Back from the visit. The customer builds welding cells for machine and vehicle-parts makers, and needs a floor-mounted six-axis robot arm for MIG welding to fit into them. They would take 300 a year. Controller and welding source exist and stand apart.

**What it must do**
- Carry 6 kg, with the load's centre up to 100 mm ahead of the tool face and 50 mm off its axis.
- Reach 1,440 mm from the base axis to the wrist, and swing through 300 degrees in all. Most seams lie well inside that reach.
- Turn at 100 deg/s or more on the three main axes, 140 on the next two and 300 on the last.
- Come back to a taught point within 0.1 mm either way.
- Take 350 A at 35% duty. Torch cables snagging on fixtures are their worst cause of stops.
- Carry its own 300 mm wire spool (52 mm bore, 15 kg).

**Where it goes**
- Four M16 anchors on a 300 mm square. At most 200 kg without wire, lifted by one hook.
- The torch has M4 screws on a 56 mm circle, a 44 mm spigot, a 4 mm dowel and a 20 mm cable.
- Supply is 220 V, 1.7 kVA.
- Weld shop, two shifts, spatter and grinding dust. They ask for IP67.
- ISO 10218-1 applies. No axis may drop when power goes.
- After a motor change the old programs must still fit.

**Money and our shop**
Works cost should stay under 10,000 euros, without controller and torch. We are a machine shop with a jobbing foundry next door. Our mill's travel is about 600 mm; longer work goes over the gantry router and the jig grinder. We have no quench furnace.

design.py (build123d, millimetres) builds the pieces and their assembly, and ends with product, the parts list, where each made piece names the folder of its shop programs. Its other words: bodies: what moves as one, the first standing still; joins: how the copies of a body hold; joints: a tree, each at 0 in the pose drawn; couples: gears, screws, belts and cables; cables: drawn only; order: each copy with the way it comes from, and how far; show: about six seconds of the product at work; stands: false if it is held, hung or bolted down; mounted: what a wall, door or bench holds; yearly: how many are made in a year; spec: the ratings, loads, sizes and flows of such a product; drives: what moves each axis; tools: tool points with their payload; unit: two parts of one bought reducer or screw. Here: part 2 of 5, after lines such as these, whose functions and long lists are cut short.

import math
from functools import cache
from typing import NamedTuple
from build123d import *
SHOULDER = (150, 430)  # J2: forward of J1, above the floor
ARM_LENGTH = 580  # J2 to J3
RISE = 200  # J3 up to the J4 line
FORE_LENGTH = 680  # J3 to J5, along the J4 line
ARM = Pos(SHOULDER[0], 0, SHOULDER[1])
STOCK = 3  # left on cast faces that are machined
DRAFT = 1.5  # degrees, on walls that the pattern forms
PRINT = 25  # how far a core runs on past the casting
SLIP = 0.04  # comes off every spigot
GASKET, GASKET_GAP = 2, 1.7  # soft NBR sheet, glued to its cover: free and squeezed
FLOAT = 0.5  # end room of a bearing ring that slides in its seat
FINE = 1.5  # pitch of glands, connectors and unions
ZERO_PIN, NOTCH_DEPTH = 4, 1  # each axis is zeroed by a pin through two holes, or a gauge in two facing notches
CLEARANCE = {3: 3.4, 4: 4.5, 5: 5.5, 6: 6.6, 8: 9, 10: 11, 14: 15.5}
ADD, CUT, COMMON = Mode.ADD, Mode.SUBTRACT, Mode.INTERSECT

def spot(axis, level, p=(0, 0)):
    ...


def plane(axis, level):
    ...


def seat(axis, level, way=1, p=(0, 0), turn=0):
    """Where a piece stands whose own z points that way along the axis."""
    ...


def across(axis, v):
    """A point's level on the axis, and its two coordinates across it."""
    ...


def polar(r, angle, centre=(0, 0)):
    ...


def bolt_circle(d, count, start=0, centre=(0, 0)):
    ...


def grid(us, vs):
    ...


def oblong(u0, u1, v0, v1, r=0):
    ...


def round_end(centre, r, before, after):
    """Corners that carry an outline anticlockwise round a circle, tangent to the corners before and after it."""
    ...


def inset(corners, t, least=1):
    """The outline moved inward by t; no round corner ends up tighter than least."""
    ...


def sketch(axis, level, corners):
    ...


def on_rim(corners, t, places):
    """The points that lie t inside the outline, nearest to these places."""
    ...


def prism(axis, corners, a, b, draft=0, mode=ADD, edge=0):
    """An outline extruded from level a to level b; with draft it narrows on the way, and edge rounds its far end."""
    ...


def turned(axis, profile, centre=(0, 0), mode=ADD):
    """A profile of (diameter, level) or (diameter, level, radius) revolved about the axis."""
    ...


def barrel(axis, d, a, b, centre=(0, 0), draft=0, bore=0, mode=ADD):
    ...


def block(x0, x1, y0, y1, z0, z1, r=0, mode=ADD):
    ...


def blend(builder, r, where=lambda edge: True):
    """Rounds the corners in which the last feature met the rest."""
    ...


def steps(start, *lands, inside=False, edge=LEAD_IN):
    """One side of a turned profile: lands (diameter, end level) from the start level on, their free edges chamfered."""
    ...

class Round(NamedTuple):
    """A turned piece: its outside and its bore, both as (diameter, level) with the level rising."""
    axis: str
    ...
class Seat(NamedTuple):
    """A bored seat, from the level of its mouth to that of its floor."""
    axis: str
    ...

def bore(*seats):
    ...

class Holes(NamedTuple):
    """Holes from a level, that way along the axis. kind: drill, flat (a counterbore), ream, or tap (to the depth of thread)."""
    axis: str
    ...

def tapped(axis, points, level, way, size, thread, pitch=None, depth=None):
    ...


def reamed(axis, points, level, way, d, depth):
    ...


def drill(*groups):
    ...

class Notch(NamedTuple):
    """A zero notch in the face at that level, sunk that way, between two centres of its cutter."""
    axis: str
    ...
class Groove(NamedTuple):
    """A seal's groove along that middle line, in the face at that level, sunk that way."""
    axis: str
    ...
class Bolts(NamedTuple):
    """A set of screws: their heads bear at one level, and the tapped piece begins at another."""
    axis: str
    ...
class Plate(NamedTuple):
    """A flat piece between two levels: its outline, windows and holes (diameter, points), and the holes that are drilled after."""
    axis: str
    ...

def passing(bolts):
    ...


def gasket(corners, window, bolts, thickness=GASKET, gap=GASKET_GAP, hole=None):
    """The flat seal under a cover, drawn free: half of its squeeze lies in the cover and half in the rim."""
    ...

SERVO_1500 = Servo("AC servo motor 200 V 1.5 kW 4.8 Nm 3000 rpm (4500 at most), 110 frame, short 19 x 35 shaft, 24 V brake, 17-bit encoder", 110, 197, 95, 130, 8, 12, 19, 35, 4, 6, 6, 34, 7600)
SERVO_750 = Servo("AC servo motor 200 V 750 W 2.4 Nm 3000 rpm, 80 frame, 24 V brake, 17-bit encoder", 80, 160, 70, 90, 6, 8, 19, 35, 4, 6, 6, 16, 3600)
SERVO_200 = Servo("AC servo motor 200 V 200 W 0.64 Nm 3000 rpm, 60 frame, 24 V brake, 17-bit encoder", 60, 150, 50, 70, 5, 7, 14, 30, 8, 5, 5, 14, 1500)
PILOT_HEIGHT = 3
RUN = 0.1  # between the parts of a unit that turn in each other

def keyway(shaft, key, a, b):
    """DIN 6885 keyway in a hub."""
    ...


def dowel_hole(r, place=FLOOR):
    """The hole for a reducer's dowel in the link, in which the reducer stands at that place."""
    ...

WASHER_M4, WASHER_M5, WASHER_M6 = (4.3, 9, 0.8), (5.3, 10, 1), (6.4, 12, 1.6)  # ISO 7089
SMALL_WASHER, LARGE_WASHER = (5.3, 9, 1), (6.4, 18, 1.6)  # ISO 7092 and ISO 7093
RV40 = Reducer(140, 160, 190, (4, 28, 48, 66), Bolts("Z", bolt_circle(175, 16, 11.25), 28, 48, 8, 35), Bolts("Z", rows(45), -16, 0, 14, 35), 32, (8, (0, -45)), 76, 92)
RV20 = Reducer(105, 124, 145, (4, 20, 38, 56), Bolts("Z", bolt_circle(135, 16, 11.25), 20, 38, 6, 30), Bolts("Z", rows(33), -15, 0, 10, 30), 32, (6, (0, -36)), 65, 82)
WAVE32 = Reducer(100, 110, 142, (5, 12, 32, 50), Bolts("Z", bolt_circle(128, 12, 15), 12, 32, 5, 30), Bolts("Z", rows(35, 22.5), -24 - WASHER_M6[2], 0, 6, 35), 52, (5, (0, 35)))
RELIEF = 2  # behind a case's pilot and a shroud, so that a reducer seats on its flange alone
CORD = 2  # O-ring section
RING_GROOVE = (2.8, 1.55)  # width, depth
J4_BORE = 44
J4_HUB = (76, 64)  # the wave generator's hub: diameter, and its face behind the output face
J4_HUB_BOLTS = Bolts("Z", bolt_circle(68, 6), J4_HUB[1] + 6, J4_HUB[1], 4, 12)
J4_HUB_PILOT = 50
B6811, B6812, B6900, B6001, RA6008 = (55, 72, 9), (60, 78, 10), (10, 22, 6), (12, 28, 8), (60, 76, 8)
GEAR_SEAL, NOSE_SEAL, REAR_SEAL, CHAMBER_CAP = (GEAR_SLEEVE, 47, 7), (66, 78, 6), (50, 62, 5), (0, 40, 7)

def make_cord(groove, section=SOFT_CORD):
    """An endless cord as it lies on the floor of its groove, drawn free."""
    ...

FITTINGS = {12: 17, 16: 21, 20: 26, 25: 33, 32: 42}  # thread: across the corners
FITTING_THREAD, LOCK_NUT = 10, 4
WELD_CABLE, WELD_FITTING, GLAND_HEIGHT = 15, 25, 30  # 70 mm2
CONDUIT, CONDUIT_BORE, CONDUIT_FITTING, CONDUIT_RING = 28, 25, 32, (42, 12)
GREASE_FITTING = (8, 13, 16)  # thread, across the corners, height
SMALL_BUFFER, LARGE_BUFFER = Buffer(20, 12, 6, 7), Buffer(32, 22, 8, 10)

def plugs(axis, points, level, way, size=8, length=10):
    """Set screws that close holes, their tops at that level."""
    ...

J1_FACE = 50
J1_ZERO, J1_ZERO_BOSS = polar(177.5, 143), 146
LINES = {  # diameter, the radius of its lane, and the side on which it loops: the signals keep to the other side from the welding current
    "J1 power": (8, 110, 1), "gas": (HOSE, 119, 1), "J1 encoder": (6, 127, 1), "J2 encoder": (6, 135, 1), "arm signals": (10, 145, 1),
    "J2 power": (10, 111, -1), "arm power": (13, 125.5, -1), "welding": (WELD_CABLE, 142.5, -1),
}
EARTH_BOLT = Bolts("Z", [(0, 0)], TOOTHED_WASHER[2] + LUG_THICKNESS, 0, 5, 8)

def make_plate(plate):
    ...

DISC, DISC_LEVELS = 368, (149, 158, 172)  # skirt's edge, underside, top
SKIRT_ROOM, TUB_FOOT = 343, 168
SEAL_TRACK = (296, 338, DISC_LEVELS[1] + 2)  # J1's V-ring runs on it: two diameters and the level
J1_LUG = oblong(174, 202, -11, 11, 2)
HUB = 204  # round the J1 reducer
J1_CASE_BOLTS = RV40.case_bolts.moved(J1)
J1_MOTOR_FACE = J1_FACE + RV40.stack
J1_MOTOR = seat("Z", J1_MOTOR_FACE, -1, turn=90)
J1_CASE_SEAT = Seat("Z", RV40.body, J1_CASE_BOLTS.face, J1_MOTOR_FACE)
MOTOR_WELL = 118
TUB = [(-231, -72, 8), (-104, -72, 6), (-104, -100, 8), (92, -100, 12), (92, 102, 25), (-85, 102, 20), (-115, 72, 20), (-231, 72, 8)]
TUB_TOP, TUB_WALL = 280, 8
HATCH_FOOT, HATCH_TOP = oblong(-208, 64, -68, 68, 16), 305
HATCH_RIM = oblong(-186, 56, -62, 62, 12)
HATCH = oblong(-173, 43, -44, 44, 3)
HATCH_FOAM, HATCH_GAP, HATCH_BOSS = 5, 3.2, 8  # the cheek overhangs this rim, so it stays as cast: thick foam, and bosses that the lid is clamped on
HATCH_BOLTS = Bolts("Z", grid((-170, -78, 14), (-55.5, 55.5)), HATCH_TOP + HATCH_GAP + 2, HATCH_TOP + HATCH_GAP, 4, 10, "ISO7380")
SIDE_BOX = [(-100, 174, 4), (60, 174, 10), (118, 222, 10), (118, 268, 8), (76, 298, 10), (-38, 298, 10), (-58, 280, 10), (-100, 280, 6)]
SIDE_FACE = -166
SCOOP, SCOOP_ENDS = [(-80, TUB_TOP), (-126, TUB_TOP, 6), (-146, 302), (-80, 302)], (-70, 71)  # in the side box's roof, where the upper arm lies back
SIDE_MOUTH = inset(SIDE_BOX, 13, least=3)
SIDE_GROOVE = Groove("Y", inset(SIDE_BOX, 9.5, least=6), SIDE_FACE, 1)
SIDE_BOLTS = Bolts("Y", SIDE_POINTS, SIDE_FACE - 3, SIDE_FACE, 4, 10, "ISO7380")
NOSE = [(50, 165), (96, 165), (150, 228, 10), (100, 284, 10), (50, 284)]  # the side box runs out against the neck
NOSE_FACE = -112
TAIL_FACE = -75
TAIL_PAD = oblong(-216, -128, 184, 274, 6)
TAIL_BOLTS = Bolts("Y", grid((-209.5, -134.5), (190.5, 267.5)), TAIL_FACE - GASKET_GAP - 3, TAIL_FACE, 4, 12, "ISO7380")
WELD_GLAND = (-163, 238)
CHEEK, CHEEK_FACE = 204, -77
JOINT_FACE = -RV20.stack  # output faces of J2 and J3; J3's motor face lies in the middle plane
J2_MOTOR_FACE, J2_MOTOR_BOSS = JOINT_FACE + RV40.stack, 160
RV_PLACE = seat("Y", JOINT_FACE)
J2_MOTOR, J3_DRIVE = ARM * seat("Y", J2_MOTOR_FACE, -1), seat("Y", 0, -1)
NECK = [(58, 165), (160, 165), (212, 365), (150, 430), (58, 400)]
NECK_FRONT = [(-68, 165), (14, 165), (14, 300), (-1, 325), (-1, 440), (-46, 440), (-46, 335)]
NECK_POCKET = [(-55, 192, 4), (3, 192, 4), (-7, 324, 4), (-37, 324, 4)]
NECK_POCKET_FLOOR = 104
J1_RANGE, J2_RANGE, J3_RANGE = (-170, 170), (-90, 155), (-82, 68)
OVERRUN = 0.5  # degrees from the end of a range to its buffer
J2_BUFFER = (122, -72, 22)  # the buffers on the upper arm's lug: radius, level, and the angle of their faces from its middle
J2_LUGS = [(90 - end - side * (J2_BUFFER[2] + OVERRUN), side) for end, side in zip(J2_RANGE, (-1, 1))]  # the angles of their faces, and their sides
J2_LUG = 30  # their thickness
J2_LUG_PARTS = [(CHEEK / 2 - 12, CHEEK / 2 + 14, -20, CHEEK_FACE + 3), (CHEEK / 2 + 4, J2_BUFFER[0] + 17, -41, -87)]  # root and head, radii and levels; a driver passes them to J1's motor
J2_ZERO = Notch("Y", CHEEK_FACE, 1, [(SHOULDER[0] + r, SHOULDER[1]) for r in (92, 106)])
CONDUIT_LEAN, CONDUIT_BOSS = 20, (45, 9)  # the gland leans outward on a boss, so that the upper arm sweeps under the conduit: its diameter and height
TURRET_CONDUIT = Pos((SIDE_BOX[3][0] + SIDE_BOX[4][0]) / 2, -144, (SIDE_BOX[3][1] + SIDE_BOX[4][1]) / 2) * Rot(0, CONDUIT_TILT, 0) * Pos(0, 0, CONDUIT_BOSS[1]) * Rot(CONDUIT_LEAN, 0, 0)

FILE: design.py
CONDUIT_HOLE = tapped("Z", [(0, 0)], 0, -1, CONDUIT_FITTING, 12, FINE, depth=25)
ENTRY_WELL = oblong(-152, -104, -26, 26, 8)  # where the harness rises through the disc
ENTRY_BOLTS = Bolts("Z", grid((-128,), (-34, 34)), DISC_LEVELS[2] + 5, DISC_LEVELS[2], 5, 14)
ENTRY_TOP = DISC_LEVELS[2] + 17
ENTRY = {name: (-r, 12 * side) for name, (_, r, side) in LINES.items()}
GREASE_OUTLET, GREASE_OUTLET_FACE = (-52, 226), 104
TURRET_EARTH = seat("Z", DISC_LEVELS[2], 1, (-84, -30), 90)
SPOOL_PAD, SPOOL_FACE = oblong(-8, 38, 212, 277, 4), 128  # 46 by 65
SPOOL_BOLTS = Bolts("Y", bolt_circle(40, 2, 55, (15, 244.5)), SPOOL_FACE + 8, SPOOL_FACE, 10, 25)
J2_CONNECTORS = [(46, 82), (14, 82)]
ADAPTER_BOLTS = Bolts("Z", bolt_circle(144, 4), J1_MOTOR_FACE - 7, J1_MOTOR_FACE, 6, 16)


def cheek_seats(r, m, centre=(0, 0)):
    """The seats of a cycloidal reducer from the right, and of its motor and shaft seal from the left."""
    flange, back, face = JOINT_FACE + r.levels[2], JOINT_FACE + r.levels[3], JOINT_FACE + r.stack
    pilot = face - PILOT_HEIGHT - 0.5
    return ([Seat("Y", r.flange + 1, CHEEK_FACE, flange, centre), Seat("Y", r.body, flange, back + RELIEF, centre)],
            [Seat("Y", m.pilot, face, pilot, centre), Seat("Y", GEAR_SEAL[1], pilot, pilot - GEAR_SEAL[2] - 1, centre)])


def cheek_core(r, centre=(0, 0)):
    flange, back = JOINT_FACE + r.levels[2] - STOCK, JOINT_FACE + r.levels[3] + RELIEF - STOCK
    shroud, room, end = r.shroud + 6, JOINT_FACE + r.length + RELIEF, JOINT_FACE + r.stack + PRINT
    turned("Y", [(0, CHEEK_FACE - PRINT), (r.flange - 5, CHEEK_FACE - PRINT), (r.flange - 5, flange), (r.body - 6, flange), (r.body - 6, back), (shroud, back),
                 (shroud, room), (38, room), (38, end), (0, end)], centre)


def turn_about(centre, angle, corners):
    """An outline turned by that angle and set on that centre."""
    c, s = polar(1, angle)
    return [(centre[0] + u * c - v * s, centre[1] + u * s + v * c, r) for u, v, r in corners]


J2_SEATS, J2_MOTOR_SEATS = cheek_seats(RV40, SERVO_1500, SHOULDER)
J2_CASE_BOLTS = RV40.case_bolts.moved(ARM * RV_PLACE)
J2_MOTOR_BOLTS = SERVO_1500.bolts(25).moved(J2_MOTOR)
J2_VENT = plugs("Z", [(SHOULDER[0], -13)], SHOULDER[1] + CHEEK / 2 - 1, -1)  # grease goes in at the arm's plug and out here
TURRET_JIG_HOLES = [tapped("Z", J2_VENT.points, J2_VENT.face + 1, -1, J2_VENT.size, 14, depth=51), HATCH_BOLTS.tap(), ENTRY_BOLTS.through(14), EARTH_BOLT.moved(TURRET_EARTH).tap(),
                    tapped("Z", J2_CONNECTORS, TUB_TOP, -1, 20, TUB_WALL + 3, FINE), tapped("Y", [GREASE_OUTLET], GREASE_OUTLET_FACE, -1, 12, 15, FINE)]
J1_ZERO_HOLE = reamed("Z", [J1_ZERO], DISC_LEVELS[0], 1, ZERO_PIN, DISC_LEVELS[2] - DISC_LEVELS[0] + 1)


@cache
def turret_skin():
    edge, under, top = DISC_LEVELS
    with BuildPart() as neck:
        prism("Y", NECK, -80, 30)
        prism("X", NECK_FRONT, 0, 260, mode=COMMON)
        fillet([e for e in neck.edges() if abs(e.tangent_at().Z) > 0.8], 5)
    with BuildPart() as p:
        turned("Z", [(0, J1_CASE_BOLTS.face - STOCK), (HUB, J1_CASE_BOLTS.face - STOCK), (HUB + 4, under, 6), (SKIRT_ROOM - 1, under, 2), (SKIRT_ROOM, edge),
                     (DISC - 1.5, edge, 2), (DISC, TUB_FOOT), (DISC - 0.2, top, 4), (0, top)])
        add(neck.part)
        blend(p, 6)
        prism("Z", J1_LUG, TUB_FOOT, edge, DRAFT)
        prism("Z", TUB, TUB_FOOT, TUB_TOP, DRAFT, edge=3)
        loft([sketch("Z", TUB_TOP - 1, HATCH_FOOT), sketch("Z", HATCH_TOP, HATCH_RIM)], ruled=True)
        for at in HATCH_BOLTS.points:
            barrel("Z", HATCH_BOSS, HATCH_TOP, HATCH_BOLTS.face, at, 3)
        prism("Y", SIDE_BOX, -88, SIDE_FACE - STOCK)
        prism("X", SCOOP, *SCOOP_ENDS, mode=CUT)
        block(-96, 58, -150, -90, top - 2, top + 4)
        prism("Y", NOSE, -50, NOSE_FACE, edge=5)
        prism("Y", TAIL_PAD, -64, TAIL_FACE - STOCK)
        prism("Y", SPOOL_PAD, 92, SPOOL_FACE + STOCK)
        barrel("Y", 26, 94, GREASE_OUTLET_FACE, GREASE_OUTLET, 5)
        add(TURRET_CONDUIT * barrel("Z", CONDUIT_BOSS[0], -2 * CONDUIT_BOSS[1] - 2, 0, mode=Mode.PRIVATE))
        boss = J2_MOTOR_FACE + STOCK
        turned("Y", [(0, CHEEK_FACE - STOCK), (CHEEK, CHEEK_FACE - STOCK), (CHEEK, -1, 8), (J2_MOTOR_BOSS + 6, -1), (J2_MOTOR_BOSS, boss), (0, boss)], SHOULDER)
        for angle, side in J2_LUGS:
            for inner, outer, a, b in J2_LUG_PARTS:
                prism("Y", turn_about(SHOULDER, angle, oblong(inner, outer, *sorted((0, -side * J2_LUG)), 3)), a, b)
    return p.part


@cache
def turret_cores():
    top, roof = DISC_LEVELS[2], TUB_TOP - TUB_WALL
    with BuildPart() as side_room:
        prism("Y", inset(SIDE_BOX, TUB_WALL), -78, SIDE_FACE + 12)
        prism("X", inset(SCOOP, -TUB_WALL), -110, SCOOP_ENDS[1] + TUB_WALL, mode=CUT)  # it follows the scoop, one wall under it
        block(-110, 130, -88 - TUB_WALL, -70, roof, 310, mode=CUT)  # and stays under the tub's roof
    with BuildPart() as room:
        prism("Z", inset(TUB, TUB_WALL + 2, least=4), top + 4, roof, edge=3)
        prism("Z", [(-170, -58, 6), (78, -58, 6), (78, 58, 6), (-170, 58, 6)], top, top + 5)
        prism("Z", HATCH, TUB_TOP - 12, HATCH_TOP + PRINT)
        add(side_room.part)
        prism("Y", [(60, 182, 4), (94, 182, 4), (136, 228, 4), (96, 272, 4), (60, 272, 4)], -68, NOSE_FACE + 9)
        prism("Y", SIDE_MOUTH, SIDE_FACE + 13, SIDE_FACE - PRINT)
        prism("Y", inset(TAIL_PAD, 13), -55, TAIL_FACE - PRINT)
        prism("Z", ENTRY_WELL, top + 2, DISC_LEVELS[1] - PRINT)
        low = J1_CASE_BOLTS.face - PRINT
        turned("Z", [(0, low), (RV40.body - 6, low), (RV40.body - 6, J1_MOTOR_FACE - STOCK), (MOTOR_WELL, J1_MOTOR_FACE - STOCK), (MOTOR_WELL, top + 8), (0, top + 8)])
    with BuildPart() as cheek:
        cheek_core(RV40, SHOULDER)
    with BuildPart() as pocket:
        prism("X", NECK_POCKET, NECK_POCKET_FLOOR, 230)
    return [room.part, cheek.part, pocket.part]


def make_turret():
    with BuildPart() as p:
        add(turret_skin())
        add(turret_cores(), mode=CUT)
        barrel("Z", HUB + 10, J1_CASE_BOLTS.face, J1_CASE_BOLTS.face - 10, mode=CUT)
        barrel("Z", SEAL_TRACK[1], DISC_LEVELS[0], SEAL_TRACK[2], bore=SEAL_TRACK[0], mode=CUT)
        barrel("Y", CHEEK + 2, CHEEK_FACE, CHEEK_FACE - 10, SHOULDER, mode=CUT)
        barrel("Y", J2_MOTOR_BOSS + 8, J2_MOTOR_FACE, J2_MOTOR_FACE + 10, SHOULDER, mode=CUT)
        prism("Y", inset(TAIL_PAD, -1), TAIL_FACE, TAIL_FACE - 10, mode=CUT)
        prism("Y", inset(SIDE_BOX, -1), SIDE_FACE, SIDE_FACE - 10, mode=CUT)
        prism("Y", inset(SPOOL_PAD, -2), SPOOL_FACE, SPOOL_FACE + 10, mode=CUT)
        bore(J1_CASE_SEAT, *J2_SEATS, *J2_MOTOR_SEATS)
        drill(*TURRET_JIG_HOLES, J1_CASE_BOLTS.tap(), ADAPTER_BOLTS.tap(), J2_CASE_BOLTS.tap(), J2_MOTOR_BOLTS.tap(), SIDE_BOLTS.tap(), SPOOL_BOLTS.tap())
        drill(TAIL_BOLTS.tap(), J1_ZERO_HOLE)
        SIDE_GROOVE.cut()
        J2_ZERO.cut()
        with Locations(TURRET_CONDUIT):
            drill(CONDUIT_HOLE)
    return p.part


# The J1 motor's flange closes the reducer's grease room
ADAPTER_BOTTOM = J1_FACE + RV40.levels[3] + RELIEF
ADAPTER_PILOT = J1_MOTOR_FACE - PILOT_HEIGHT - 0.5
ADAPTER = Round("Z", steps(ADAPTER_BOTTOM, (RV40.body - 0.1, J1_MOTOR_FACE)),
                steps(ADAPTER_BOTTOM, (110, J1_FACE + RV40.length + RELIEF), (38, ADAPTER_PILOT - GEAR_SEAL[2] - 1), (GEAR_SEAL[1], ADAPTER_PILOT), (SERVO_750.pilot, J1_MOTOR_FACE), inside=True))
J1_MOTOR_BOLTS = SERVO_750.bolts(16).moved(J1_MOTOR)
ADAPTER_RING = 124  # O-ring bore, inside the screws
ADAPTER_PORT = (0, 49)  # the spent grease leaves here, by a hose to the turret's wall
ADAPTER_THREAD = 9.5  # for the motor's screws; their holes stay blind over the grease room
ADAPTER_TAPS = [tapped("Z", J1_MOTOR_BOLTS.points, J1_MOTOR_FACE, -1, J1_MOTOR_BOLTS.size, ADAPTER_THREAD), tapped("Z", [ADAPTER_PORT], J1_MOTOR_FACE, -1, GREASE_FITTING[0], 10, depth=16)]
ADAPTER_HOLES = [ADAPTER_BOLTS.sunk(ADAPTER_BOLTS.head - ADAPTER_BOTTOM), ADAPTER_BOLTS.clear()]


def make_j1_motor_flange():
    with BuildPart() as p:
        ADAPTER.revolve()
        barrel("Z", ADAPTER_RING + 2 * RING_GROOVE[0], J1_MOTOR_FACE, J1_MOTOR_FACE - RING_GROOVE[1], bore=ADAPTER_RING, mode=CUT)
        drill(*ADAPTER_HOLES, *ADAPTER_TAPS)
    return p.part


TURRET_CLAMP = seat("Y", SIDE_BOLTS.head, -1, (54, 230), -45)  # set back from the cover's corner, so that the welding cable keeps 3.5 diameters of bend through J2's range
CLAMP_REACH, CLAMP_RISE = 20, WELD_CABLE / 2 + 1.2  # from a clamp's loop to its screw; the cable's height over the face
CLAMP_BOLT = Bolts("Z", [(CLAMP_REACH, 0)], 2, 0, 5, 8, "ISO7380")
TURRET_LID = Plate("Z", HATCH_RIM, HATCH_BOLTS.head - 2, HATCH_BOLTS.head, (), [passing(HATCH_BOLTS)])
LID_GASKET = gasket(HATCH_RIM, HATCH, HATCH_BOLTS._replace(face=HATCH_TOP), HATCH_FOAM, HATCH_GAP, HATCH_BOSS + 0.5)
CLINCH_HOLE = Holes("Y", CLAMP_BOLT.moved(TURRET_CLAMP).points, SIDE_BOLTS.head, 1, 6.4, 4)  # for an M5 clinch nut
SIDE_COVER = Plate("Y", SIDE_BOX, SIDE_BOLTS.head, SIDE_FACE, (), [passing(SIDE_BOLTS)], [CLINCH_HOLE])
TAIL_COVER = Plate("Y", TAIL_PAD, TAIL_BOLTS.head, TAIL_FACE - GASKET_GAP, (), [passing(TAIL_BOLTS), (WELD_FITTING + 0.4, [WELD_GLAND])])
TAIL_GASKET = gasket(TAIL_PAD, inset(TAIL_PAD, 13), TAIL_BOLTS)
SPOOL_AXIS = (-75, 440)  # for a 300 mm wire spool
SPOOL_HUB_BOLTS = Bolts("Y", bolt_circle(36, 3, 90, SPOOL_AXIS), SPOOL_FACE, SPOOL_BOLTS.head, 6, 20)
# The wire is live, so its guide is held by an acetal block alone, over 30 from the nearest earthed screw, before the middle of the spool's winding
WIRE_GUIDE = seat("Y", SPOOL_BOLTS.head, 1, (-258, 506), -125)
GUIDE_AXIS, GUIDE_THREAD, GUIDE_WALL = (0, 57), 16, 15
GUIDE_STUD, GUIDE_POST, GUIDE_FOOT = GUIDE_WALL + LOCK_NUT + 3, 28, (58, 12)
GUIDE_BOLTS = Bolts("Z", grid((0,), (-22, 22)), GUIDE_FOOT[1] + WASHER_M5[2], 0, 5, 20)
GUIDE_MOUTH = (30, *GUIDE_AXIS)
GUIDE_SIDE = [(GUIDE_FOOT[0] / 2, 0, 0), (GUIDE_FOOT[0] / 2, GUIDE_FOOT[1], 1), (GUIDE_POST / 2, GUIDE_FOOT[1], 2.5), (GUIDE_POST / 2, GUIDE_AXIS[1] + GUIDE_POST / 2, GUIDE_POST / 2)]
GUIDE_BLOCK = Plate("X", GUIDE_SIDE + [(-u, v, r) for u, v, r in GUIDE_SIDE[::-1]], -GUIDE_WALL / 2, GUIDE_WALL / 2,
                    drilled=[Holes("X", [GUIDE_AXIS], GUIDE_WALL / 2, -1, GUIDE_THREAD + 0.5, GUIDE_WALL + 1), GUIDE_BOLTS.clear()])
SPOOL_ARM = Plate("Y", [(-20, 210, 5), (46, 210, 5), (46, 370, 60), (-45, 500, 60), (-254, 550, 4), (-304, 481, 4), (-150, 444, 15), (-112, 372, 40), (-20, 345, 25)],
                  SPOOL_FACE, SPOOL_BOLTS.head, (), [passing(SPOOL_BOLTS)], [SPOOL_HUB_BOLTS.clear(), GUIDE_BOLTS.moved(WIRE_GUIDE).through(8)])


def make_turret_lid():
    return make_plate(TURRET_LID)


def make_lid_gasket():
    return make_plate(LID_GASKET)


def make_side_cover():
    return make_plate(SIDE_COVER)


def make_clinch_nut():
    with BuildPart() as p:
        barrel("Z", 8.7, 0, 2, bore=CLAMP_BOLT.size)
        barrel("Z", CLINCH_HOLE.d, -0.9, 0, bore=CLAMP_BOLT.size)
    return p.part


def make_side_gasket():
    return make_cord(SIDE_GROOVE)


def make_tail_cover():
    return make_plate(TAIL_COVER)


def make_tail_gasket():
    return make_plate(TAIL_GASKET)


def make_spool_arm():
    return make_plate(SPOOL_ARM)


def make_spool_hub():
    """Spindle with friction brake for the 52 mm bore of an EN ISO 544 S300 spool."""
    with BuildPart() as p:
        Round("Y", steps(SPOOL_BOLTS.head, (90, SPOOL_BOLTS.head + 6), (51, SPOOL_BOLTS.head + 110), (62, SPOOL_BOLTS.head + 122), edge=1)).revolve()
        barrel("Y", 22, SPOOL_BOLTS.head, SPOOL_BOLTS.head + 122, mode=CUT)
        drill(SPOOL_HUB_TAPS)
    return p.part


SPOOL_HUB_TAPS = SPOOL_HUB_BOLTS.moved(Pos(-SPOOL_AXIS[0], 0, -SPOOL_AXIS[1])).tap()


def make_guide_block():
    return make_plate(GUIDE_BLOCK)


def make_wire_guide():
    """Its funnel faces the spool, and its head bears on z = 0; the conduit plugs into its other end."""
    nose = -GUIDE_WALL / 2 - GUIDE_MOUTH[0]
    with BuildPart() as p:
        prism("Z", bolt_circle(FITTINGS[GUIDE_THREAD], 6), 0, 6)
        barrel("Z", GUIDE_THREAD, 0, -GUIDE_STUD)
        barrel("Z", 13, -GUIDE_STUD, nose)
        turned("Z", [(0, 6), (12, 6), (3, -6, 12), (3, nose), (0, nose)], mode=CUT)  # funnel
    return p.part


def make_entry_frame():
    """A split frame whose slit rubber inserts grip each line clear of the iron; plugs and lugs needn't pass it."""
    with BuildPart() as p:
        prism("Z", oblong(-155, -101, -40, 40, 4), ENTRY_BOLTS.face, ENTRY_BOLTS.head)
        prism("Z", oblong(-155, -101, -28, 28, 4), ENTRY_BOLTS.head, ENTRY_TOP)
        drill(ENTRY_BOLTS.clear(), *(Holes("Z", [ENTRY[name]], ENTRY_TOP, -1, d, ENTRY_TOP - ENTRY_BOLTS.face, "flat") for name, (d, _, _) in LINES.items()))
    return p.part


@cache
def make_cable_clamp():
    """DIN 3016 P-clip; the cable runs along y."""
    with BuildPart() as p:
        barrel("Y", 2 * CLAMP_RISE, -7, 7, (0, CLAMP_RISE))
        block(0, CLAMP_REACH + 7, -7, 7, 0, 2, 2)
        barrel("Y", WELD_CABLE + 0.2, -7, 7, (0, CLAMP_RISE), mode=CUT)
        drill(CLAMP_BOLT.clear())
    return p.part


# ================================================================ upper arm
ARM_BACK, ARM_WALL = -92, 7  # its flat inner side
ARM_ENDS = ((0, 0), 97), ((0, ARM_LENGTH), 78)
ARM_FRONT = [(51, 230, 700), (44, 440, 400)]
ARM_REAR = [(-113, 420, 800), (-129, 120, 400)]
ARM_OUTLINE = [*round_end(*ARM_ENDS[0], ARM_REAR[1], ARM_FRONT[0]), *ARM_FRONT, *round_end(*ARM_ENDS[1], ARM_FRONT[1], ARM_REAR[0]), *ARM_REAR]
ARM_RIDGE = [(-120, 24), (0, -3), (120, -24), (300, -34), (450, -26), (580, -2), (690, 24)]  # height, and the crown's middle
CROWN_HALF, ROOF_SLOPE = 24, 35
CROWN = (80, -176), (535, -164)  # height, and how far out the crown lies
ARM_MOUTHS = [(-60, -130), (-112, -130), (-112, -45, 40), (-184, 55), (-184, 519), (-110, 566, 20), (-110, 700), (-60, 700)]

ARM_FLOOR, ARM_BOSS = -106, -79
ARM_ARCH = 180  # the lower mouth, round J2
ARM_SPIGOTS = [Seat("Y", r.output, ARM_BOSS, JOINT_FACE, end[0]) for r, end in zip((RV40, RV20), ARM_ENDS)]
GREASE_WELL = 36
J2_OUTPUT_BOLTS = RV40.output_bolts.moved(RV_PLACE)
J3_OUTPUT_BOLTS = RV20.output_bolts.moved(Pos(0, 0, ARM_LENGTH) * RV_PLACE)
ARM_PAD = (-129, 140, 195, -122)  # on the rear wall: its face, its two ends, and how far it reaches from the inner side
LUG_END, LUG_PAD = -55, (86, 14)  # how far the stop lugs stand in; the wall is thickened under J2's
J3_BUFFER = (77, 80, -69)  # the elbow's web meets it beyond the downward range: along the web, from J3's axis to the web, level
J3_UP_BUFFER = (96, -66, 165)  # a rib on the elbow's cheek meets it beyond the upward range: radius, level, and the angle of the rib's face
J3_LUG = 20  # thickness of the lug that carries both
WEB_SLOPE = 45
ARM_ZEROS = [Notch("Y", ARM_BOSS, -1, [(r, 0) for r in (84, 100)]), Notch("Y", ARM_BOSS, -1, [(r, ARM_LENGTH) for r in (-82, -66)])]
ARM_DOWELS = [h._replace(thread=h.depth) for h in (dowel_hole(RV40, RV_PLACE), dowel_hole(RV20, Pos(0, 0, ARM_LENGTH) * RV_PLACE))]
GREASE_PLUGS = plugs("Y", [end[0] for end in ARM_ENDS], ARM_FLOOR, 1)
CLAMP_HEIGHTS = ((-31, 104), (-23, 506))


def crown(z):
    (z0, y0), (z1, y1) = CROWN
    return y0 + (y1 - y0) * (z - z0) / (z1 - z0)


def buffer_foot(b, level, centre, angle, along, side, off=0):
    """The place of a buffer, and the two edges of its foot. Its face lies along that angle from the centre, off to one side of it, and looks to that side."""
    foot = side * (off - b.height)
    inner, middle, outer = turn_about(centre, angle, [(along + k * (b.d / 2 + 1), foot, 3) for k in (-1, 0, 1)])
    return Plane(spot("Y", level, middle), (0, 1, 0), spot("Y", 0, polar(1, angle + 90 * side))).location, [inner, outer]


J2_FEET = [buffer_foot(LARGE_BUFFER, J2_BUFFER[1], (0, 0), 90 + side * J2_BUFFER[2], J2_BUFFER[0], side) for side in (1, -1)]
J2_ARM_LUG = J2_FEET[0][1] + J2_FEET[1][1][::-1]
J3_WEB_ANGLE = WEB_SLOPE - J3_RANGE[1] - OVERRUN
J3_FOOT = buffer_foot(SMALL_BUFFER, J3_BUFFER[2], ARM_ENDS[1][0], J3_WEB_ANGLE, J3_BUFFER[0], 1, -J3_BUFFER[1])
J3_UP_FOOT = buffer_foot(SMALL_BUFFER, J3_UP_BUFFER[1], ARM_ENDS[1][0], J3_UP_BUFFER[2] - J3_RANGE[0] + OVERRUN, J3_UP_BUFFER[0], -1)
J3_ARM_LUG = [*J3_FOOT[1], (*polar(J3_LUG, J3_WEB_ANGLE - 90, J3_FOOT[1][1]), 6), *J3_UP_FOOT[1][::-1]]
BUFFER_HOLES = [*((place, LARGE_BUFFER.hole(12)) for place, _ in J2_FEET), *((place, SMALL_BUFFER.hole(9)) for place, _ in (J3_FOOT, J3_UP_FOOT))]
ARM_CLAMPS = [seat("Y", round(crown(z)) - 2, -1, (x, z)) for x, z in CLAMP_HEIGHTS]
ARM_JIG_HOLES = [GREASE_PLUGS.through(20), *(CLAMP_BOLT.moved(c).through(10) for c in ARM_CLAMPS)]
ARM_BOLT_HOLES = [h for b in (J2_OUTPUT_BOLTS, J3_OUTPUT_BOLTS) for h in (b.sunk(b.head - ARM_FLOOR), b.clear())]


def arm_roof(wall, mode):
    """The roof-shaped outer side of the arm, or of the room under it."""
    run = 125
    fall = run * math.tan(math.radians(ROOF_SLOPE))
    sections = []
    for z, x in ARM_RIDGE:
        y, half = crown(z) + wall, CROWN_HALF - wall / 3
        sections.append(sketch("Z", z, [(x - half - run, -50), (x - half - run, y + fall), (x - half, y, 22), (x + half, y, 22), (x + half + run, y + fall), (x + half + run, -50)]))
    loft(sections, mode=mode)


@cache
def arm_skin():
    with BuildPart() as p:
        prism("Y", ARM_OUTLINE, ARM_BACK, -190, DRAFT)
        arm_roof(0, COMMON)
        blend(p, 10)
        prism("X", ARM_MOUTHS, -200, 200, mode=COMMON)
        barrel("Y", ARM_ARCH, -190, ARM_FLOOR - 2, draft=DRAFT, mode=CUT)
        blend(p, 3)
        for centre, r in ARM_ENDS:
            barrel("Y", 2 * r - 1, ARM_BACK, ARM_BOSS + STOCK, centre, 3)
            barrel("Y", GREASE_WELL + 8, ARM_BOSS + STOCK, JOINT_FACE - 5, centre, 20, mode=CUT)
        for clamp in ARM_CLAMPS:
            y, (x, z) = across("Y", clamp.position)
            prism("Y", oblong(x - 9, x + CLAMP_REACH + 10, z - 10, z + 10, 5), y + 6, y, 10)
        face, low, high, reach = ARM_PAD
        prism("Y", oblong(face, face + 16, low, high, 3), ARM_BACK, reach, DRAFT, edge=2)
        for lug in (J2_ARM_LUG, J3_ARM_LUG):
            prism("Y", lug, ARM_BACK - 3, LUG_END)
    return p.part


@cache
def arm_cores():
    with BuildPart() as room:
        prism("Y", inset(ARM_OUTLINE, ARM_WALL + 1), -190, ARM_BACK - ARM_WALL, edge=3)
        arm_roof(ARM_WALL, COMMON)
        blend(room, 3)
        for centre, r in ARM_ENDS:
            barrel("Y", 2 * r + 14, ARM_BACK - 1, ARM_FLOOR, centre, 30, mode=CUT)
        barrel("Y", LUG_PAD[0], ARM_BACK - 1, ARM_BACK - LUG_PAD[1] + 0.5, (0, J2_BUFFER[0]), 30, mode=CUT)
    return [room.part]


def make_upper_arm():
    with BuildPart() as p:
        add(arm_skin())
        add(arm_cores(), mode=CUT)
        for centre, r in ARM_ENDS:
            barrel("Y", 2 * r + 2, ARM_BOSS, ARM_BOSS + 10, centre, mode=CUT)
        bore(*ARM_SPIGOTS)
        drill(*ARM_JIG_HOLES, *ARM_BOLT_HOLES, *ARM_DOWELS)
        for notch in ARM_ZEROS:
            notch.cut()
        for place, hole in BUFFER_HOLES:
            with Locations(place):
                drill(hole)
    return p.part


# ================================================================ belts: HTD 5M
BELT_PITCH, BELT_BACK, PITCH_LINE, GROOVE, GROOVE_DEPTH = 5, 1.7, 0.57, 3.2, 2.2
GROOVE_TIP = 0.5  # radius at a groove's mouth, on which the root of the belt's tooth lies


def tip(teeth):
    return round(teeth * BELT_PITCH / math.pi - 2 * PITCH_LINE, 2)


class Belt(NamedTuple):
    small: int
    large: int
    length: int
    width: int

    @property
    def centres(self):
        straight = self.length - BELT_PITCH * (self.small + self.large) / 2
        step = (self.large - self.small) * BELT_PITCH / math.pi / 2
        return round((straight + math.sqrt(straight ** 2 - 8 * step ** 2)) / 4, 1)


J4_BELT, J5_BELT, J6_BELT = Belt(22, 50, 440, 12), Belt(18, 26, 580, 10), Belt(18, 36, 750, 10)


def make_belt(belt):
    """From the motor's pulley at the origin to the large one on -y."""
    small, large = tip(belt.small) / 2, tip(belt.large) / 2
    lean = math.degrees(math.asin((large - small) / belt.centres))
    far = (0, -belt.centres)
    with BuildPart() as p:
        for more, mode in ((BELT_BACK, ADD), (0, CUT)):
            with BuildSketch(Plane.XY.offset(-belt.width / 2)):
                with BuildLine():
                    near = ThreePointArc(polar(small + more, lean), (0, small + more), polar(small + more, 180 - lean))
                    back = ThreePointArc(polar(large + more, 180 - lean, far), polar(large + more, 270, far), polar(large + more, lean, far))
                    Line(near @ 1, back @ 0)
                    Line(back @ 1, near @ 0)
                make_face()
            extrude(amount=belt.width, mode=mode)
    return p.part


class Pulley(NamedTuple):
    teeth: int
    blank: Round
    band: tuple  # levels between which the teeth run; the second is the open end
    key: tuple = None  # shaft, key


def make_pulley(pulley, *holes):
    axis, r = pulley.blank.axis, tip(pulley.teeth) / 2
    with BuildSketch() as toothed:
        Circle(r)
        with PolarLocations(r - GROOVE_DEPTH + GROOVE / 2, pulley.teeth):
            Circle(GROOVE / 2, mode=CUT)
        fillet(toothed.vertices(), GROOVE_TIP)
    with BuildPart() as p:
        pulley.blank.revolve()
        with BuildSketch(plane(axis, pulley.band[0])):
            Circle(r + 1)
            add(toothed.sketch, mode=CUT)
        extrude(amount=abs(pulley.band[1] - pulley.band[0]), dir=spot(axis, pulley.band[1] - pulley.band[0]).normalized(), mode=CUT)
        if pulley.key:
            keyway(*pulley.key, pulley.blank.bore[0][1], pulley.blank.bore[-1][1])
        drill(*holes)
    return p.part


def motor_pulley(m, teeth, belt):
    """With its inner flange; the disc on the shaft's end is the outer one."""
    end = m.reach + 0.3
    start = end - belt.width - 2.5
    outside = steps(m.shoulder, (round(tip(teeth)) + 6, start), (tip(teeth), end), edge=0.3)
    return Pulley(teeth, Round("Z", outside, steps(m.shoulder, (m.shaft, end), inside=True, edge=0.3)), (start, end), (m.shaft, m.key))


def end_disc(m, d):
    return Plate("Z", oblong(-d / 2, d / 2, -d / 2, d / 2, d / 2), 0, 2, (), [(CLEARANCE[m.end_tap], [(0, 0)])])


def slot(centre, travel, width):
    return oblong(centre[0] - width / 2, centre[0] + width / 2, centre[1] - (travel + width) / 2, centre[1] + (travel + width) / 2, width / 2)


def motor_plate(m, bolts, half, reach, *holes):
    """The motor sits in it; it slides along y to tension the belt. It is as thick as the motor's screws."""
    return Plate("Z", oblong(-half, half, -reach, reach, 6), 0, m.bolt, [slot(p, 4, CLEARANCE[bolts.size]) for p in bolts.points], [(m.pilot + 0.3, [(0, 0)]), *holes], [m.bolts(0).through(m.bolt)])


# ================================================================ elbow
ELBOW_CHEEK = 166
J4_AXIS = (0, RISE)
HOUSING = [(98, 42, 8), (150, 42, 10), (214, 104, 10), (214, 270, 8), (98, 270, 8)]
HOUSING_HALF, ELBOW_WALL = 83, 7
WEB = [(0, 0), (50, -66), (162, 47), (162, 135), (53, 135), (53, 55)]
WEB_POCKET = [(78, -10, 5), (190, -60, 5), (200, 20, 5), (135, 40, 5)]
STOP_RIB = [(70, 0, 0), (105, 0, 2), (105, -16, 4), (70, -30, 0)]  # for J3's upward buffer, at that buffer's level: along its face, and behind it
ELBOW_NOSE, ELBOW_FRONT = 156, 247
CASE_BACK, CASE_FRONT, CASE_FLOOR = 51, 104, 94  # the J4 belt case
LOBE_END, LOBE_HALF = 188, 56
CASE_OUTLINE = [*round_end(J4_AXIS, 80, (62, RISE + LOBE_HALF + 2), (62, RISE - LOBE_HALF - 2)), (62, RISE - LOBE_HALF - 2, 10),
                (LOBE_END, RISE - LOBE_HALF + 1.5, 20), (LOBE_END, RISE + LOBE_HALF - 1.5, 20), (62, RISE + LOBE_HALF + 2, 10)]
CASE_ROOM = inset(CASE_OUTLINE, 9)
CASE_PLACES = [(y, RISE + side * z) for y, z in ((-74, 31), (-18, 78), (52, 62), (122, 55), (188, 36)) for side in (1, -1)]
CASE_BOLTS = Bolts("X", on_rim(CASE_OUTLINE, 4.6, CASE_PLACES), CASE_BACK - GASKET_GAP - 3, CASE_BACK, 4, 12, "ISO7380")
ELBOW_BOX = [(100, 253, 5), (100, 215, 40), (118, 160, 200), (156, 70, 8), (184, 70, 10), (210, 92, 10), (210, 253, 5)]
ELBOW_FACE = -134
ELBOW_MOUTH = inset(ELBOW_BOX, 11)
ELBOW_PLACES = [(100, 246), (211, 246), (156, 253), (211, 180), (211, 112), (170, 70), (137, 116), (110, 180)]
ELBOW_BOLTS = Bolts("Y", on_rim(ELBOW_BOX, 5.5, ELBOW_PLACES), ELBOW_FACE - GASKET_GAP - 4, ELBOW_FACE, 4, 12, "ISO7380")
ELBOW_CONDUIT = seat("Y", ELBOW_BOLTS.head, -1, (164, 150))
JUNCTION = seat("Y", ELBOW_FACE - GASKET_GAP, 1, (160, 216))  # inside the cover, and comes out with it
JUNCTION_BOLTS = Bolts("Z", grid((-33, 33), (0,)), 4, 0, 4, 8)
JUNCTION_BODY = (56, 46, 56)
JUNCTION_PLUGS = [(u, v, top) for u in (-21, -7, 7, 21) for v, top in ((10, 66), (-10, 75))]  # angled downward; the upper row's leads pass over the lower row
JUNCTION_PLUG = (12, 16, 5)  # its two sides, and its lead's distance from its top
FEEDER_PAD, FEEDER_PAD_TOP = (-54, 56), 90
FEEDER_BOLTS = Bolts("Z", grid((-42, 38), (-63, -13)), FEEDER_PAD_TOP + 4, FEEDER_PAD_TOP, 8, 16)  # 80 by 50
TOP_PADS, TOP_PAD_LEVEL = grid((68, 138), (-50, 50)), 279  # 70 by 100; the crest, from which the pads fall by their draft
# The robot is lifted by one DIN 580 M12 eye bolt (340 kg), with J2 at -25 and J3 at 25: the eye then stands upright, 770 over the centre of mass
EYE, EYE_BOSS, EYE_FACE = (TOP_PADS[-1][0], 0), 34, 280
EYE_HOLE = tapped("Z", [EYE], EYE_FACE, -1, 12, 24)
# A cast tunnel shuts J4's fast shaft off from the leads' room: its bore as (diameter, level), its wall, and the boss round the reducer's seat
GUARD_BORE, GUARD_WALL, GUARD_BOSS = [(70, 106), (70, 160), (88, 172), (88, 196)], 5, (132, 190)
J3_VENT = plugs("Z", [(0, -22)], 2 - ELBOW_CHEEK / 2, 1)  # grease goes in at the arm's plug and out here
J3_SEATS, J3_MOTOR_SEATS = cheek_seats(RV20, SERVO_750)
J3_CASE_BOLTS = RV20.case_bolts.moved(RV_PLACE)
J3_MOTOR_BOLTS = SERVO_750.bolts(20).moved(J3_DRIVE)
J4_FACE = 250
J4 = seat("X", J4_FACE, -1, J4_AXIS)
J4_CASE_BOLTS = WAVE32.case_bolts.moved(J4)
J4_SEATS = [Seat("X", WAVE32.flange + 1, ELBOW_FRONT, J4_CASE_BOLTS.face, J4_AXIS), Seat("X", WAVE32.body, J4_CASE_BOLTS.face, 198, J4_AXIS)]
J4_BEARING_SEAT = Seat("X", B6811[1], CASE_FLOOR, CASE_FLOOR + B6811[2] + FLOAT, J4_AXIS)
J4_MOTOR = seat("X", CASE_FLOOR, -1, (J4_BELT.centres, RISE), -90)
J4_PLATE_BOLTS = Bolts("Z", grid((-40.5, 40.5), (-14, 14)), 6, 0, 5, 16)
J4_WINDOW = oblong(J4_BELT.centres - 34, J4_BELT.centres + 34, RISE - 31.5, RISE + 31.5, 4)
WRIST_LEADS = [(-16, RISE - 54), (16, RISE - 54)]  # their way through the belt case
LEAD_WINDOW = oblong(-28, 28, RISE - 66, RISE - 47, 8)
ELBOW_CONNECTORS = [(124, 74), (124, 102), (124, 130), (152, 116), (152, 88)]  # J3's and J4's power and encoder leads, and the feeder's
ELBOW_UNION = (180, 104)  # for gas
J3_ZERO = Notch("Y", CHEEK_FACE, 1, [(r, 0) for r in (-85, -69)])
J4_ZERO = Notch("X", ELBOW_FRONT, -1, [(0, RISE - r) for r in (68, 79)])
ELBOW_EARTH = seat("Y", HOUSING_HALF - ELBOW_WALL, -1, (182, 138), 180)
ELBOW_JIG_HOLES = [FEEDER_BOLTS.tap(), tapped("Z", TOP_PADS, TOP_PAD_LEVEL, -1, 6, 9),
                   tapped("Y", ELBOW_CONNECTORS, HOUSING_HALF, -1, 16, ELBOW_WALL + 3, FINE), tapped("Y", [ELBOW_UNION], HOUSING_HALF, -1, 12, ELBOW_WALL + 3, FINE),
                   tapped("Y", EARTH_BOLT.moved(ELBOW_EARTH).points, HOUSING_HALF, -1, EARTH_BOLT.size, ELBOW_WALL + 2), tapped("Z", J3_VENT.points, J3_VENT.face - 2, 1, J3_VENT.size, 15, depth=45)]


@cache
def elbow_skin():
    with BuildPart() as p:
        turned("Y", [(0, CHEEK_FACE - STOCK), (ELBOW_CHEEK - 4, CHEEK_FACE - STOCK), (ELBOW_CHEEK, 0), (124, 0), (118, STOCK), (0, STOCK)])
        prism("Y", WEB, 0, CHEEK_FACE + 2, DRAFT, edge=4)
        blend(p, 4, lambda e: e.center().Y < -1)
        _, level, angle = J3_UP_BUFFER
        prism("Y", inset(turn_about((0, 0), angle, STOP_RIB), level * math.tan(math.radians(DRAFT))), 0, CHEEK_FACE + 3, DRAFT)
        blend(p, 2, lambda e: abs(e.tangent_at().Y) > 0.8)
        block(*FEEDER_PAD, CHEEK_FACE + 3, 0, 50, FEEDER_PAD_TOP)
        for side in (1, -1):
            prism("Y", HOUSING, 0, side * HOUSING_HALF, DRAFT, edge=4)
        prism("Y", inset(ELBOW_BOX, -1.5), -HOUSING_HALF + 4, ELBOW_FACE - STOCK, DRAFT)
        turned("X", [(0, 205), (ELBOW_NOSE + 1, 205), (ELBOW_NOSE + 1, 228), (ELBOW_NOSE - 7, 230), (ELBOW_NOSE - 7, ELBOW_FRONT + STOCK), (0, ELBOW_FRONT + STOCK)], J4_AXIS)
        blend(p, 4)
        prism("X", CASE_OUTLINE, CASE_BACK - STOCK, CASE_FRONT)
        for x, y in TOP_PADS:
            prism("Y", oblong(x - 10, x + 10, 244, TOP_PAD_LEVEL, 3), 0, math.copysign(62, y), 1)
        barrel("Z", EYE_BOSS, HOUSING[-1][1] - ELBOW_WALL, EYE_FACE + STOCK, EYE)
    return p.part


@cache
def elbow_cores():
    with BuildPart() as room:
        prism("Y", [(108, 50, 5), (147, 50, 8), (200, 102, 8), (200, 262, 5), (108, 262, 5)], -HOUSING_HALF + ELBOW_WALL, HOUSING_HALF - ELBOW_WALL, edge=3)
        prism("Y", ELBOW_MOUTH, -60, ELBOW_FACE - PRINT)
        wall, (boss, start) = [(d + 2 * GUARD_WALL, x - 2, 6) for d, x in GUARD_BORE[:-1]], GUARD_BOSS
        turned("X", [(0, wall[0][1]), wall[0][:2], *wall[1:], (wall[-1][0], start, 3), (boss, start, 3), (boss, start + 15), (0, start + 15)], J4_AXIS, CUT)
        barrel("Z", EYE_BOSS - 8, RISE, EYE_FACE, EYE, mode=CUT)  # a post ties the eye's boss to the tunnel
        prism("X", CASE_ROOM, CASE_BACK - PRINT, CASE_FLOOR - STOCK)
        prism("X", J4_WINDOW, CASE_FLOOR - 10, CASE_FRONT + PRINT)
        prism("X", LEAD_WINDOW, CASE_FLOOR - 10, 115)
        flange = J4_CASE_BOLTS.face + STOCK
        turned("X", [(0, 80), (B6811[1] - 6, 80), (B6811[1] - 6, GUARD_BORE[0][1]), *GUARD_BORE, (WAVE32.body - 6, GUARD_BORE[-1][1]), (WAVE32.body - 6, flange),
                     (WAVE32.flange - 5, flange), (WAVE32.flange - 5, ELBOW_FRONT + PRINT), (0, ELBOW_FRONT + PRINT)], J4_AXIS)
    with BuildPart() as cheek:
        cheek_core(RV20)
    with BuildPart() as pocket:
        prism("Y", WEB_POCKET, CHEEK_FACE + 16, -15)
    return [room.part, cheek.part, pocket.part]


def make_elbow_housing():
    with BuildPart() as p:
        add(elbow_skin())
        add(elbow_cores(), mode=CUT)
        barrel("Y", ELBOW_CHEEK + 2, CHEEK_FACE, CHEEK_FACE - 10, mode=CUT)
        barrel("Y", 128, 0, 10, mode=CUT)
        prism("Y", inset(ELBOW_BOX, -4), ELBOW_FACE, ELBOW_FACE - 10, mode=CUT)
        barrel("X", ELBOW_NOSE + 4, ELBOW_FRONT, ELBOW_FRONT + 10, J4_AXIS, mode=CUT)
        prism("X", inset(CASE_OUTLINE, -2), CASE_BACK, CASE_BACK - 6, mode=CUT)
        prism("X", CASE_ROOM, CASE_BACK, CASE_FLOOR, mode=CUT)
        barrel("Z", EYE_BOSS + 4, EYE_FACE, EYE_FACE + 10, EYE, mode=CUT)
        bore(*J3_SEATS, *J3_MOTOR_SEATS, *J4_SEATS, J4_BEARING_SEAT)
        drill(*ELBOW_JIG_HOLES, EYE_HOLE, J3_CASE_BOLTS.tap(), J3_MOTOR_BOLTS.tap(), ELBOW_BOLTS.tap(), J4_CASE_BOLTS.tap(), CASE_BOLTS.tap(), J4_PLATE_BOLTS.moved(J4_MOTOR).through(10))
        J3_ZERO.cut()
        J4_ZERO.cut()
    return p.part


GUIDE_TUBE_D, GUIDE_TUBE_BORE, GUIDE_TUBE_SEAT = 42, 38, 41.4
ELBOW_COVER = Plate("Y", ELBOW_BOX, ELBOW_BOLTS.head, ELBOW_FACE - GASKET_GAP, (), [passing(ELBOW_BOLTS), (CONDUIT_FITTING + 0.4, [across("Y", ELBOW_CONDUIT.position)[1]])], [JUNCTION_BOLTS.moved(JUNCTION).through(4)])
ELBOW_GASKET = gasket(ELBOW_BOX, ELBOW_MOUTH, ELBOW_BOLTS)
CASE_COVER = Plate("X", CASE_OUTLINE, CASE_BOLTS.head, CASE_BACK - GASKET_GAP, (), [passing(CASE_BOLTS), (GUIDE_TUBE_D + 1, [J4_AXIS]), (16.4, WRIST_LEADS)])
CASE_GASKET = gasket(CASE_OUTLINE, CASE_ROOM, CASE_BOLTS)
J4_MOTOR_PLATE = motor_plate(SERVO_200, J4_PLATE_BOLTS, 45.5, 43)  # it covers the window wherever it is set
PLATE_GROOVE = Groove("Z", oblong(-34.5, 34.5, -38.5, 38.5, 7), 0, 1, RING_GROOVE)  # its O-ring slides with it round the window
J4_MOTOR_PULLEY = motor_pulley(SERVO_200, J4_BELT.small, J4_BELT)
J4_DISC = end_disc(SERVO_200, 40)
J4_BELT_LEVEL = sum(J4_MOTOR_PULLEY.band) / 2

# J4's hollow input shaft and its pulley, in the forearm's coordinates
J4_SHAFT_END = 72
J4_SHAFT_BOLTS = J4_HUB_BOLTS.moved(seat("X", J4_FACE, -1))
J4_PULLEY_BOLTS = Bolts("X", bolt_circle(49.6, 6), 64, J4_SHAFT_END, 3, 14)
J4_SHAFT = Round("X", steps(J4_SHAFT_END, (B6811[0] - 0.01, CASE_FLOOR + B6811[2]), (60, J4_SHAFT_BOLTS.head), (J4_HUB[0], J4_SHAFT_BOLTS.face), (J4_HUB_PILOT - SLIP, J4_SHAFT_BOLTS.face + 2.5), edge=0.3),
                 steps(J4_SHAFT_END, (J4_BORE, J4_SHAFT_BOLTS.face + 2.5), inside=True, edge=0.3))
J4_PULLEY = Pulley(J4_BELT.large, Round("X", steps(J4_PULLEY_BOLTS.head, (tip(J4_BELT.large), 78), (61, CASE_FLOOR), edge=0.3),
                                        steps(J4_PULLEY_BOLTS.head, (J4_BORE, J4_SHAFT_END - 0.1), (B6811[0] + 0.02, CASE_FLOOR), inside=True, edge=0.3)), (78.5, J4_PULLEY_BOLTS.head))


def make_eye_bolt():
    """DIN 580 M12; its collar bears on z = 0."""
    with BuildPart() as p:
        barrel("Z", 12, -20.5, 1)
        barrel("Z", 30, 0, 10)
        with Locations(Pos(0, 0, 27) * Rot(90, 0, 0)):
            Torus(20.5, 5.5)
    return p.part


def make_elbow_cover():
    return make_plate(ELBOW_COVER)


def make_elbow_gasket():
    return make_plate(ELBOW_GASKET)


def make_belt_case_gasket():
    return make_plate(CASE_GASKET)


def make_belt_case_cover():
    return make_plate(CASE_COVER)


def make_j4_motor_plate():
    with BuildPart() as p:
        J4_MOTOR_PLATE.extrude()
        PLATE_GROOVE.cut()
    return p.part


def make_plate_o_ring():
    return make_cord(PLATE_GROOVE, CORD)


def make_junction():
    """The arm's lines end in it; each lead that goes on has a keyed plug of its own."""
    long, wide, high = JUNCTION_BODY
    with BuildPart() as p:
        block(-37.5, 37.5, -8, 8, 0, JUNCTION_BOLTS.head, 4)
        block(-long / 2, long / 2, -wide / 2, wide / 2, 0, high, 3)
        du, dv = (side / 2 for side in JUNCTION_PLUG[:2])
        for u, v, top in JUNCTION_PLUGS:
            block(u - du, u + du, v - dv, v + dv, high, top, 1.5)
        drill(JUNCTION_BOLTS.clear())
    return p.part


def make_j4_pulley_disc():
    return make_plate(J4_DISC)


def make_j4_motor_pulley():
    return make_pulley(J4_MOTOR_PULLEY)


def make_j4_pulley():
    return make_pulley(J4_PULLEY, J4_PULLEY_BOLTS.clear())


def make_j4_input_shaft():
    with BuildPart() as p:
        J4_SHAFT.revolve()
        drill(J4_SHAFT_BOLTS.clear(), J4_PULLEY_BOLTS.tap())
    return p.part


# Wire feeder on its bracket
BRACKET = (-200, 46, -79, 46)  # its top, in x and y
BRACKET_TAB = oblong(BRACKET[0] - 22, BRACKET[0], -71, 38)  # the top runs on behind the lips
BRACKET_LIP, BRACKET_LIP_END = 74, -72  # lower edge and front end of the lips
BRACKET_BEND = 4
BRACKET_TONGUE = [(BRACKET_LIP_END, -71, 0), (BRACKET[1], -71, 3), (BRACKET[1], -3, 5), (0, -3, 10), (-44, 38, 10), (BRACKET_LIP_END, 38, 0)]
INSULATOR = oblong(-200, -62, -70, 36, 4)
FEEDER_FOOT = FEEDER_BOLTS.head + 4
INSULATING_BUSH = (22, 2, 8)  # collar, its thickness, sleeve: the feeder's screws and their washers don't touch the bracket
FEEDER_SOLE = 15
FEEDER_FOOT_BOLTS = Bolts("Z", grid((-188, -74), (-58, 24)), FEEDER_PAD_TOP - INSULATING_BUSH[1] - LARGE_WASHER[2], FEEDER_FOOT, 6, 25)
BUSH_HOLES = Holes("Z", FEEDER_FOOT_BOLTS.points, FEEDER_PAD_TOP, 1, INSULATING_BUSH[2] + 0.4, 5)
FEEDER_TAPS = tapped("Z", FEEDER_FOOT_BOLTS.points, FEEDER_FOOT, 1, FEEDER_FOOT_BOLTS.size, FEEDER_SOLE, depth=FEEDER_SOLE + 0.5)
FEEDER_DISC, FEEDER_AXIS, FEEDER_SIDE = 132, (-130, 179), -101
FEEDER_BACK, FEEDER_FRONT, FEEDER_OUTLET = -196, -52, -4
POWER_STUD = (-28, -14)
INSULATING_PLATE = Plate("Z", INSULATOR, FEEDER_BOLTS.head, FEEDER_FOOT, (), [passing(FEEDER_FOOT_BOLTS)])


def make_feeder_bracket():
    x0, x1, y0, y1 = BRACKET
    top, t, r = FEEDER_BOLTS.head, FEEDER_BOLTS.head - FEEDER_PAD_TOP, BRACKET_BEND
    with BuildPart() as p:
        prism("X", [(y0, BRACKET_LIP), (y0, top, r + t), (y1, top, r + t), (y1, BRACKET_LIP), (y1 - t, BRACKET_LIP), (y1 - t, top - t, r), (y0 + t, top - t, r), (y0 + t, BRACKET_LIP)], x0, BRACKET_LIP_END)
        for flat in (BRACKET_TONGUE, BRACKET_TAB):
            prism("Z", flat, top - t, top)
        drill(FEEDER_BOLTS.clear(), BUSH_HOLES)
    return p.part


def make_insulating_plate():
    return make_plate(INSULATING_PLATE)


@cache
def make_insulating_bush():
    collar, thickness, sleeve = INSULATING_BUSH
    with BuildPart() as p:
        barrel("Z", collar, -thickness, 0, bore=6.2)
        barrel("Z", sleeve, 0, 3.5, bore=6.2)
    return p.part


def make_feeder_body():
    with BuildPart() as p:
        prism("Z", inset(INSULATOR, 1), FEEDER_FOOT, FEEDER_FOOT + FEEDER_SOLE)
        prism("Y", [(-180, FEEDER_FOOT + 10), (-66, FEEDER_FOOT + 10), (-66, 200, 10), (-110, 236, 30), (FEEDER_BACK + 8, 236, 25), (FEEDER_BACK + 8, 140, 20)], -58, -14)
        prism("Y", oblong(FEEDER_BACK, -76, 160, 230, 8), -14, 20)
        for x in (-160, -112):
            for z in (RISE - 16, RISE + 16):
                barrel("Y", 30, 20, 32, (x, z))  # feed rolls
        barrel("X", 44, -80, FEEDER_FRONT - 8, J4_AXIS)
        barrel("X", 34, -80, FEEDER_FRONT, J4_AXIS)
        drill(FEEDER_TAPS)
    return p.part


def make_feeder_motor():
    with BuildPart() as p:
        turned("Y", [(0, FEEDER_SIDE - 5), (44, FEEDER_SIDE - 5), (52, FEEDER_SIDE), (FEEDER_DISC - 18, FEEDER_SIDE), (FEEDER_DISC - 10, FEEDER_SIDE + 7), (FEEDER_DISC, FEEDER_SIDE + 8),
                     (FEEDER_DISC, FEEDER_SIDE + 17), (FEEDER_DISC - 10, FEEDER_SIDE + 18), (FEEDER_DISC - 14, -66), (70, -58), (0, -58)], FEEDER_AXIS)
        for cap in bolt_circle(68, 4, 80, FEEDER_AXIS):
            barrel("Y", 13, FEEDER_SIDE + 1, FEEDER_SIDE - 4, cap)  # brush caps
    return p.part


def make_feeder_outlet():
    with BuildPart() as p:
        barrel("X", 12, FEEDER_FRONT, FEEDER_OUTLET, J4_AXIS)
        block(POWER_STUD[0] - 8, POWER_STUD[0] + 8, POWER_STUD[1] - 8, 0, RISE - 4, RISE + 4, 3)
    return p.part


# ================================================================ forearm, from the J4 line above J3
J5_AXIS = (FORE_LENGTH, 0)
FORE_UNDER, FORE_OVER = (637, -41, 20), (648, 52, 20)
FORE_OUTLINE = [(279, 7, 6), (440, 9, 350), FORE_UNDER, *round_end(J5_AXIS, 56, FORE_UNDER, FORE_OVER), FORE_OVER, (432, 104, 400), (300, 103, 20), (279, 83, 20)]
RIGHT_FACE, LEFT_FACE, FORE_RIM = -86, 96, 11
FORK = (-46, 72)  # inner sides of the beams
ROOT, ROOT_BOSS, ROOT_WALL = 152, 104, 274
# the lower body: x, right side, left side, bottom, top, fullness
FORE_ROWS = [(260, -71, 71, -71, 71, 2), (290, -72, 73, -67, 70, 2.2), (335, -76, 81, -54, 66, 2.8), (390, -79, 87, -39, 58, 3.6), (445, -80, 90, -30, 50, 4.2),
             (500, -80, 90, -27, 44, 4.5), (555, -80, 90, -30, 36, 4.5), (610, -80, 90, -39, 26, 4.5), (665, -80, 90, -50, 16, 4.5)]
TUNNEL_ROOF = 21  # a straight driver reaches the root's screws along the tunnel
TUNNEL_PLAN = [(ROOT_WALL, FORK[0], 4), (790, FORK[0]), (790, FORK[1]), (580, FORK[1], 50), (530, 66, 50), (420, 66, 150), (ROOT_WALL, 45, 4)]
TUNNEL_SIDE = [(260, -42), (285, -42, 10), (360, -90), (790, -90), (790, 125), (552, 125), (500, TUNNEL_ROOF, 10), (260, TUNNEL_ROOF)]
MOTOR_ROOM = [(287, 27, 4), (492, 27, 5), (515, 76, 6), (431, 97, 300), (303, 96, 12), (287, 80, 12)]
ROOT_LUG = [(J4_FACE - STOCK, -60), (J4_FACE - STOCK, -84, 2), (266, -84, 4), (282, -60)]  # carries J4's zero notch
ROOT_ZERO = Notch("X", J4_FACE, 1, [(0, -r) for r in (70, 87)])
BEAM_LUG = oblong(FORE_LENGTH - 9, FORE_LENGTH + 9, 45, 63, 3), (74, 90)  # on the left beam's end: its outline and its two sides
RIGHT_TROUGH, RIGHT_PAD, LEFT_TROUGH, LEFT_PAD = -53, -66, 77, 78
J4_OUTPUT_BOLTS = WAVE32.output_bolts.moved(seat("X", J4_FACE, -1))
ROOT_SPIGOT = (WAVE32.centre + RUN - SLIP, J4_FACE - 3)
TUBE_SEAT = Seat("X", GUIDE_TUBE_SEAT, ROOT_SPIGOT[1], ROOT_WALL + 1)
ROOT_DOWEL = dowel_hole(WAVE32, seat("X", J4_FACE, -1))
FORE_CONNECTORS = tapped("Z", [(334, 26), (334, -26)], TUNNEL_ROOF, 1, 16, 9, FINE)  # the wrist motors' leads
J5_ZERO_RADIUS = 43  # the pin goes in under the right cover, where a set screw closes its hole
J5_ZERO_PLUG = plugs("Y", [(FORE_LENGTH + J5_ZERO_RADIUS, 0)], RIGHT_PAD, 1, 5, 6)
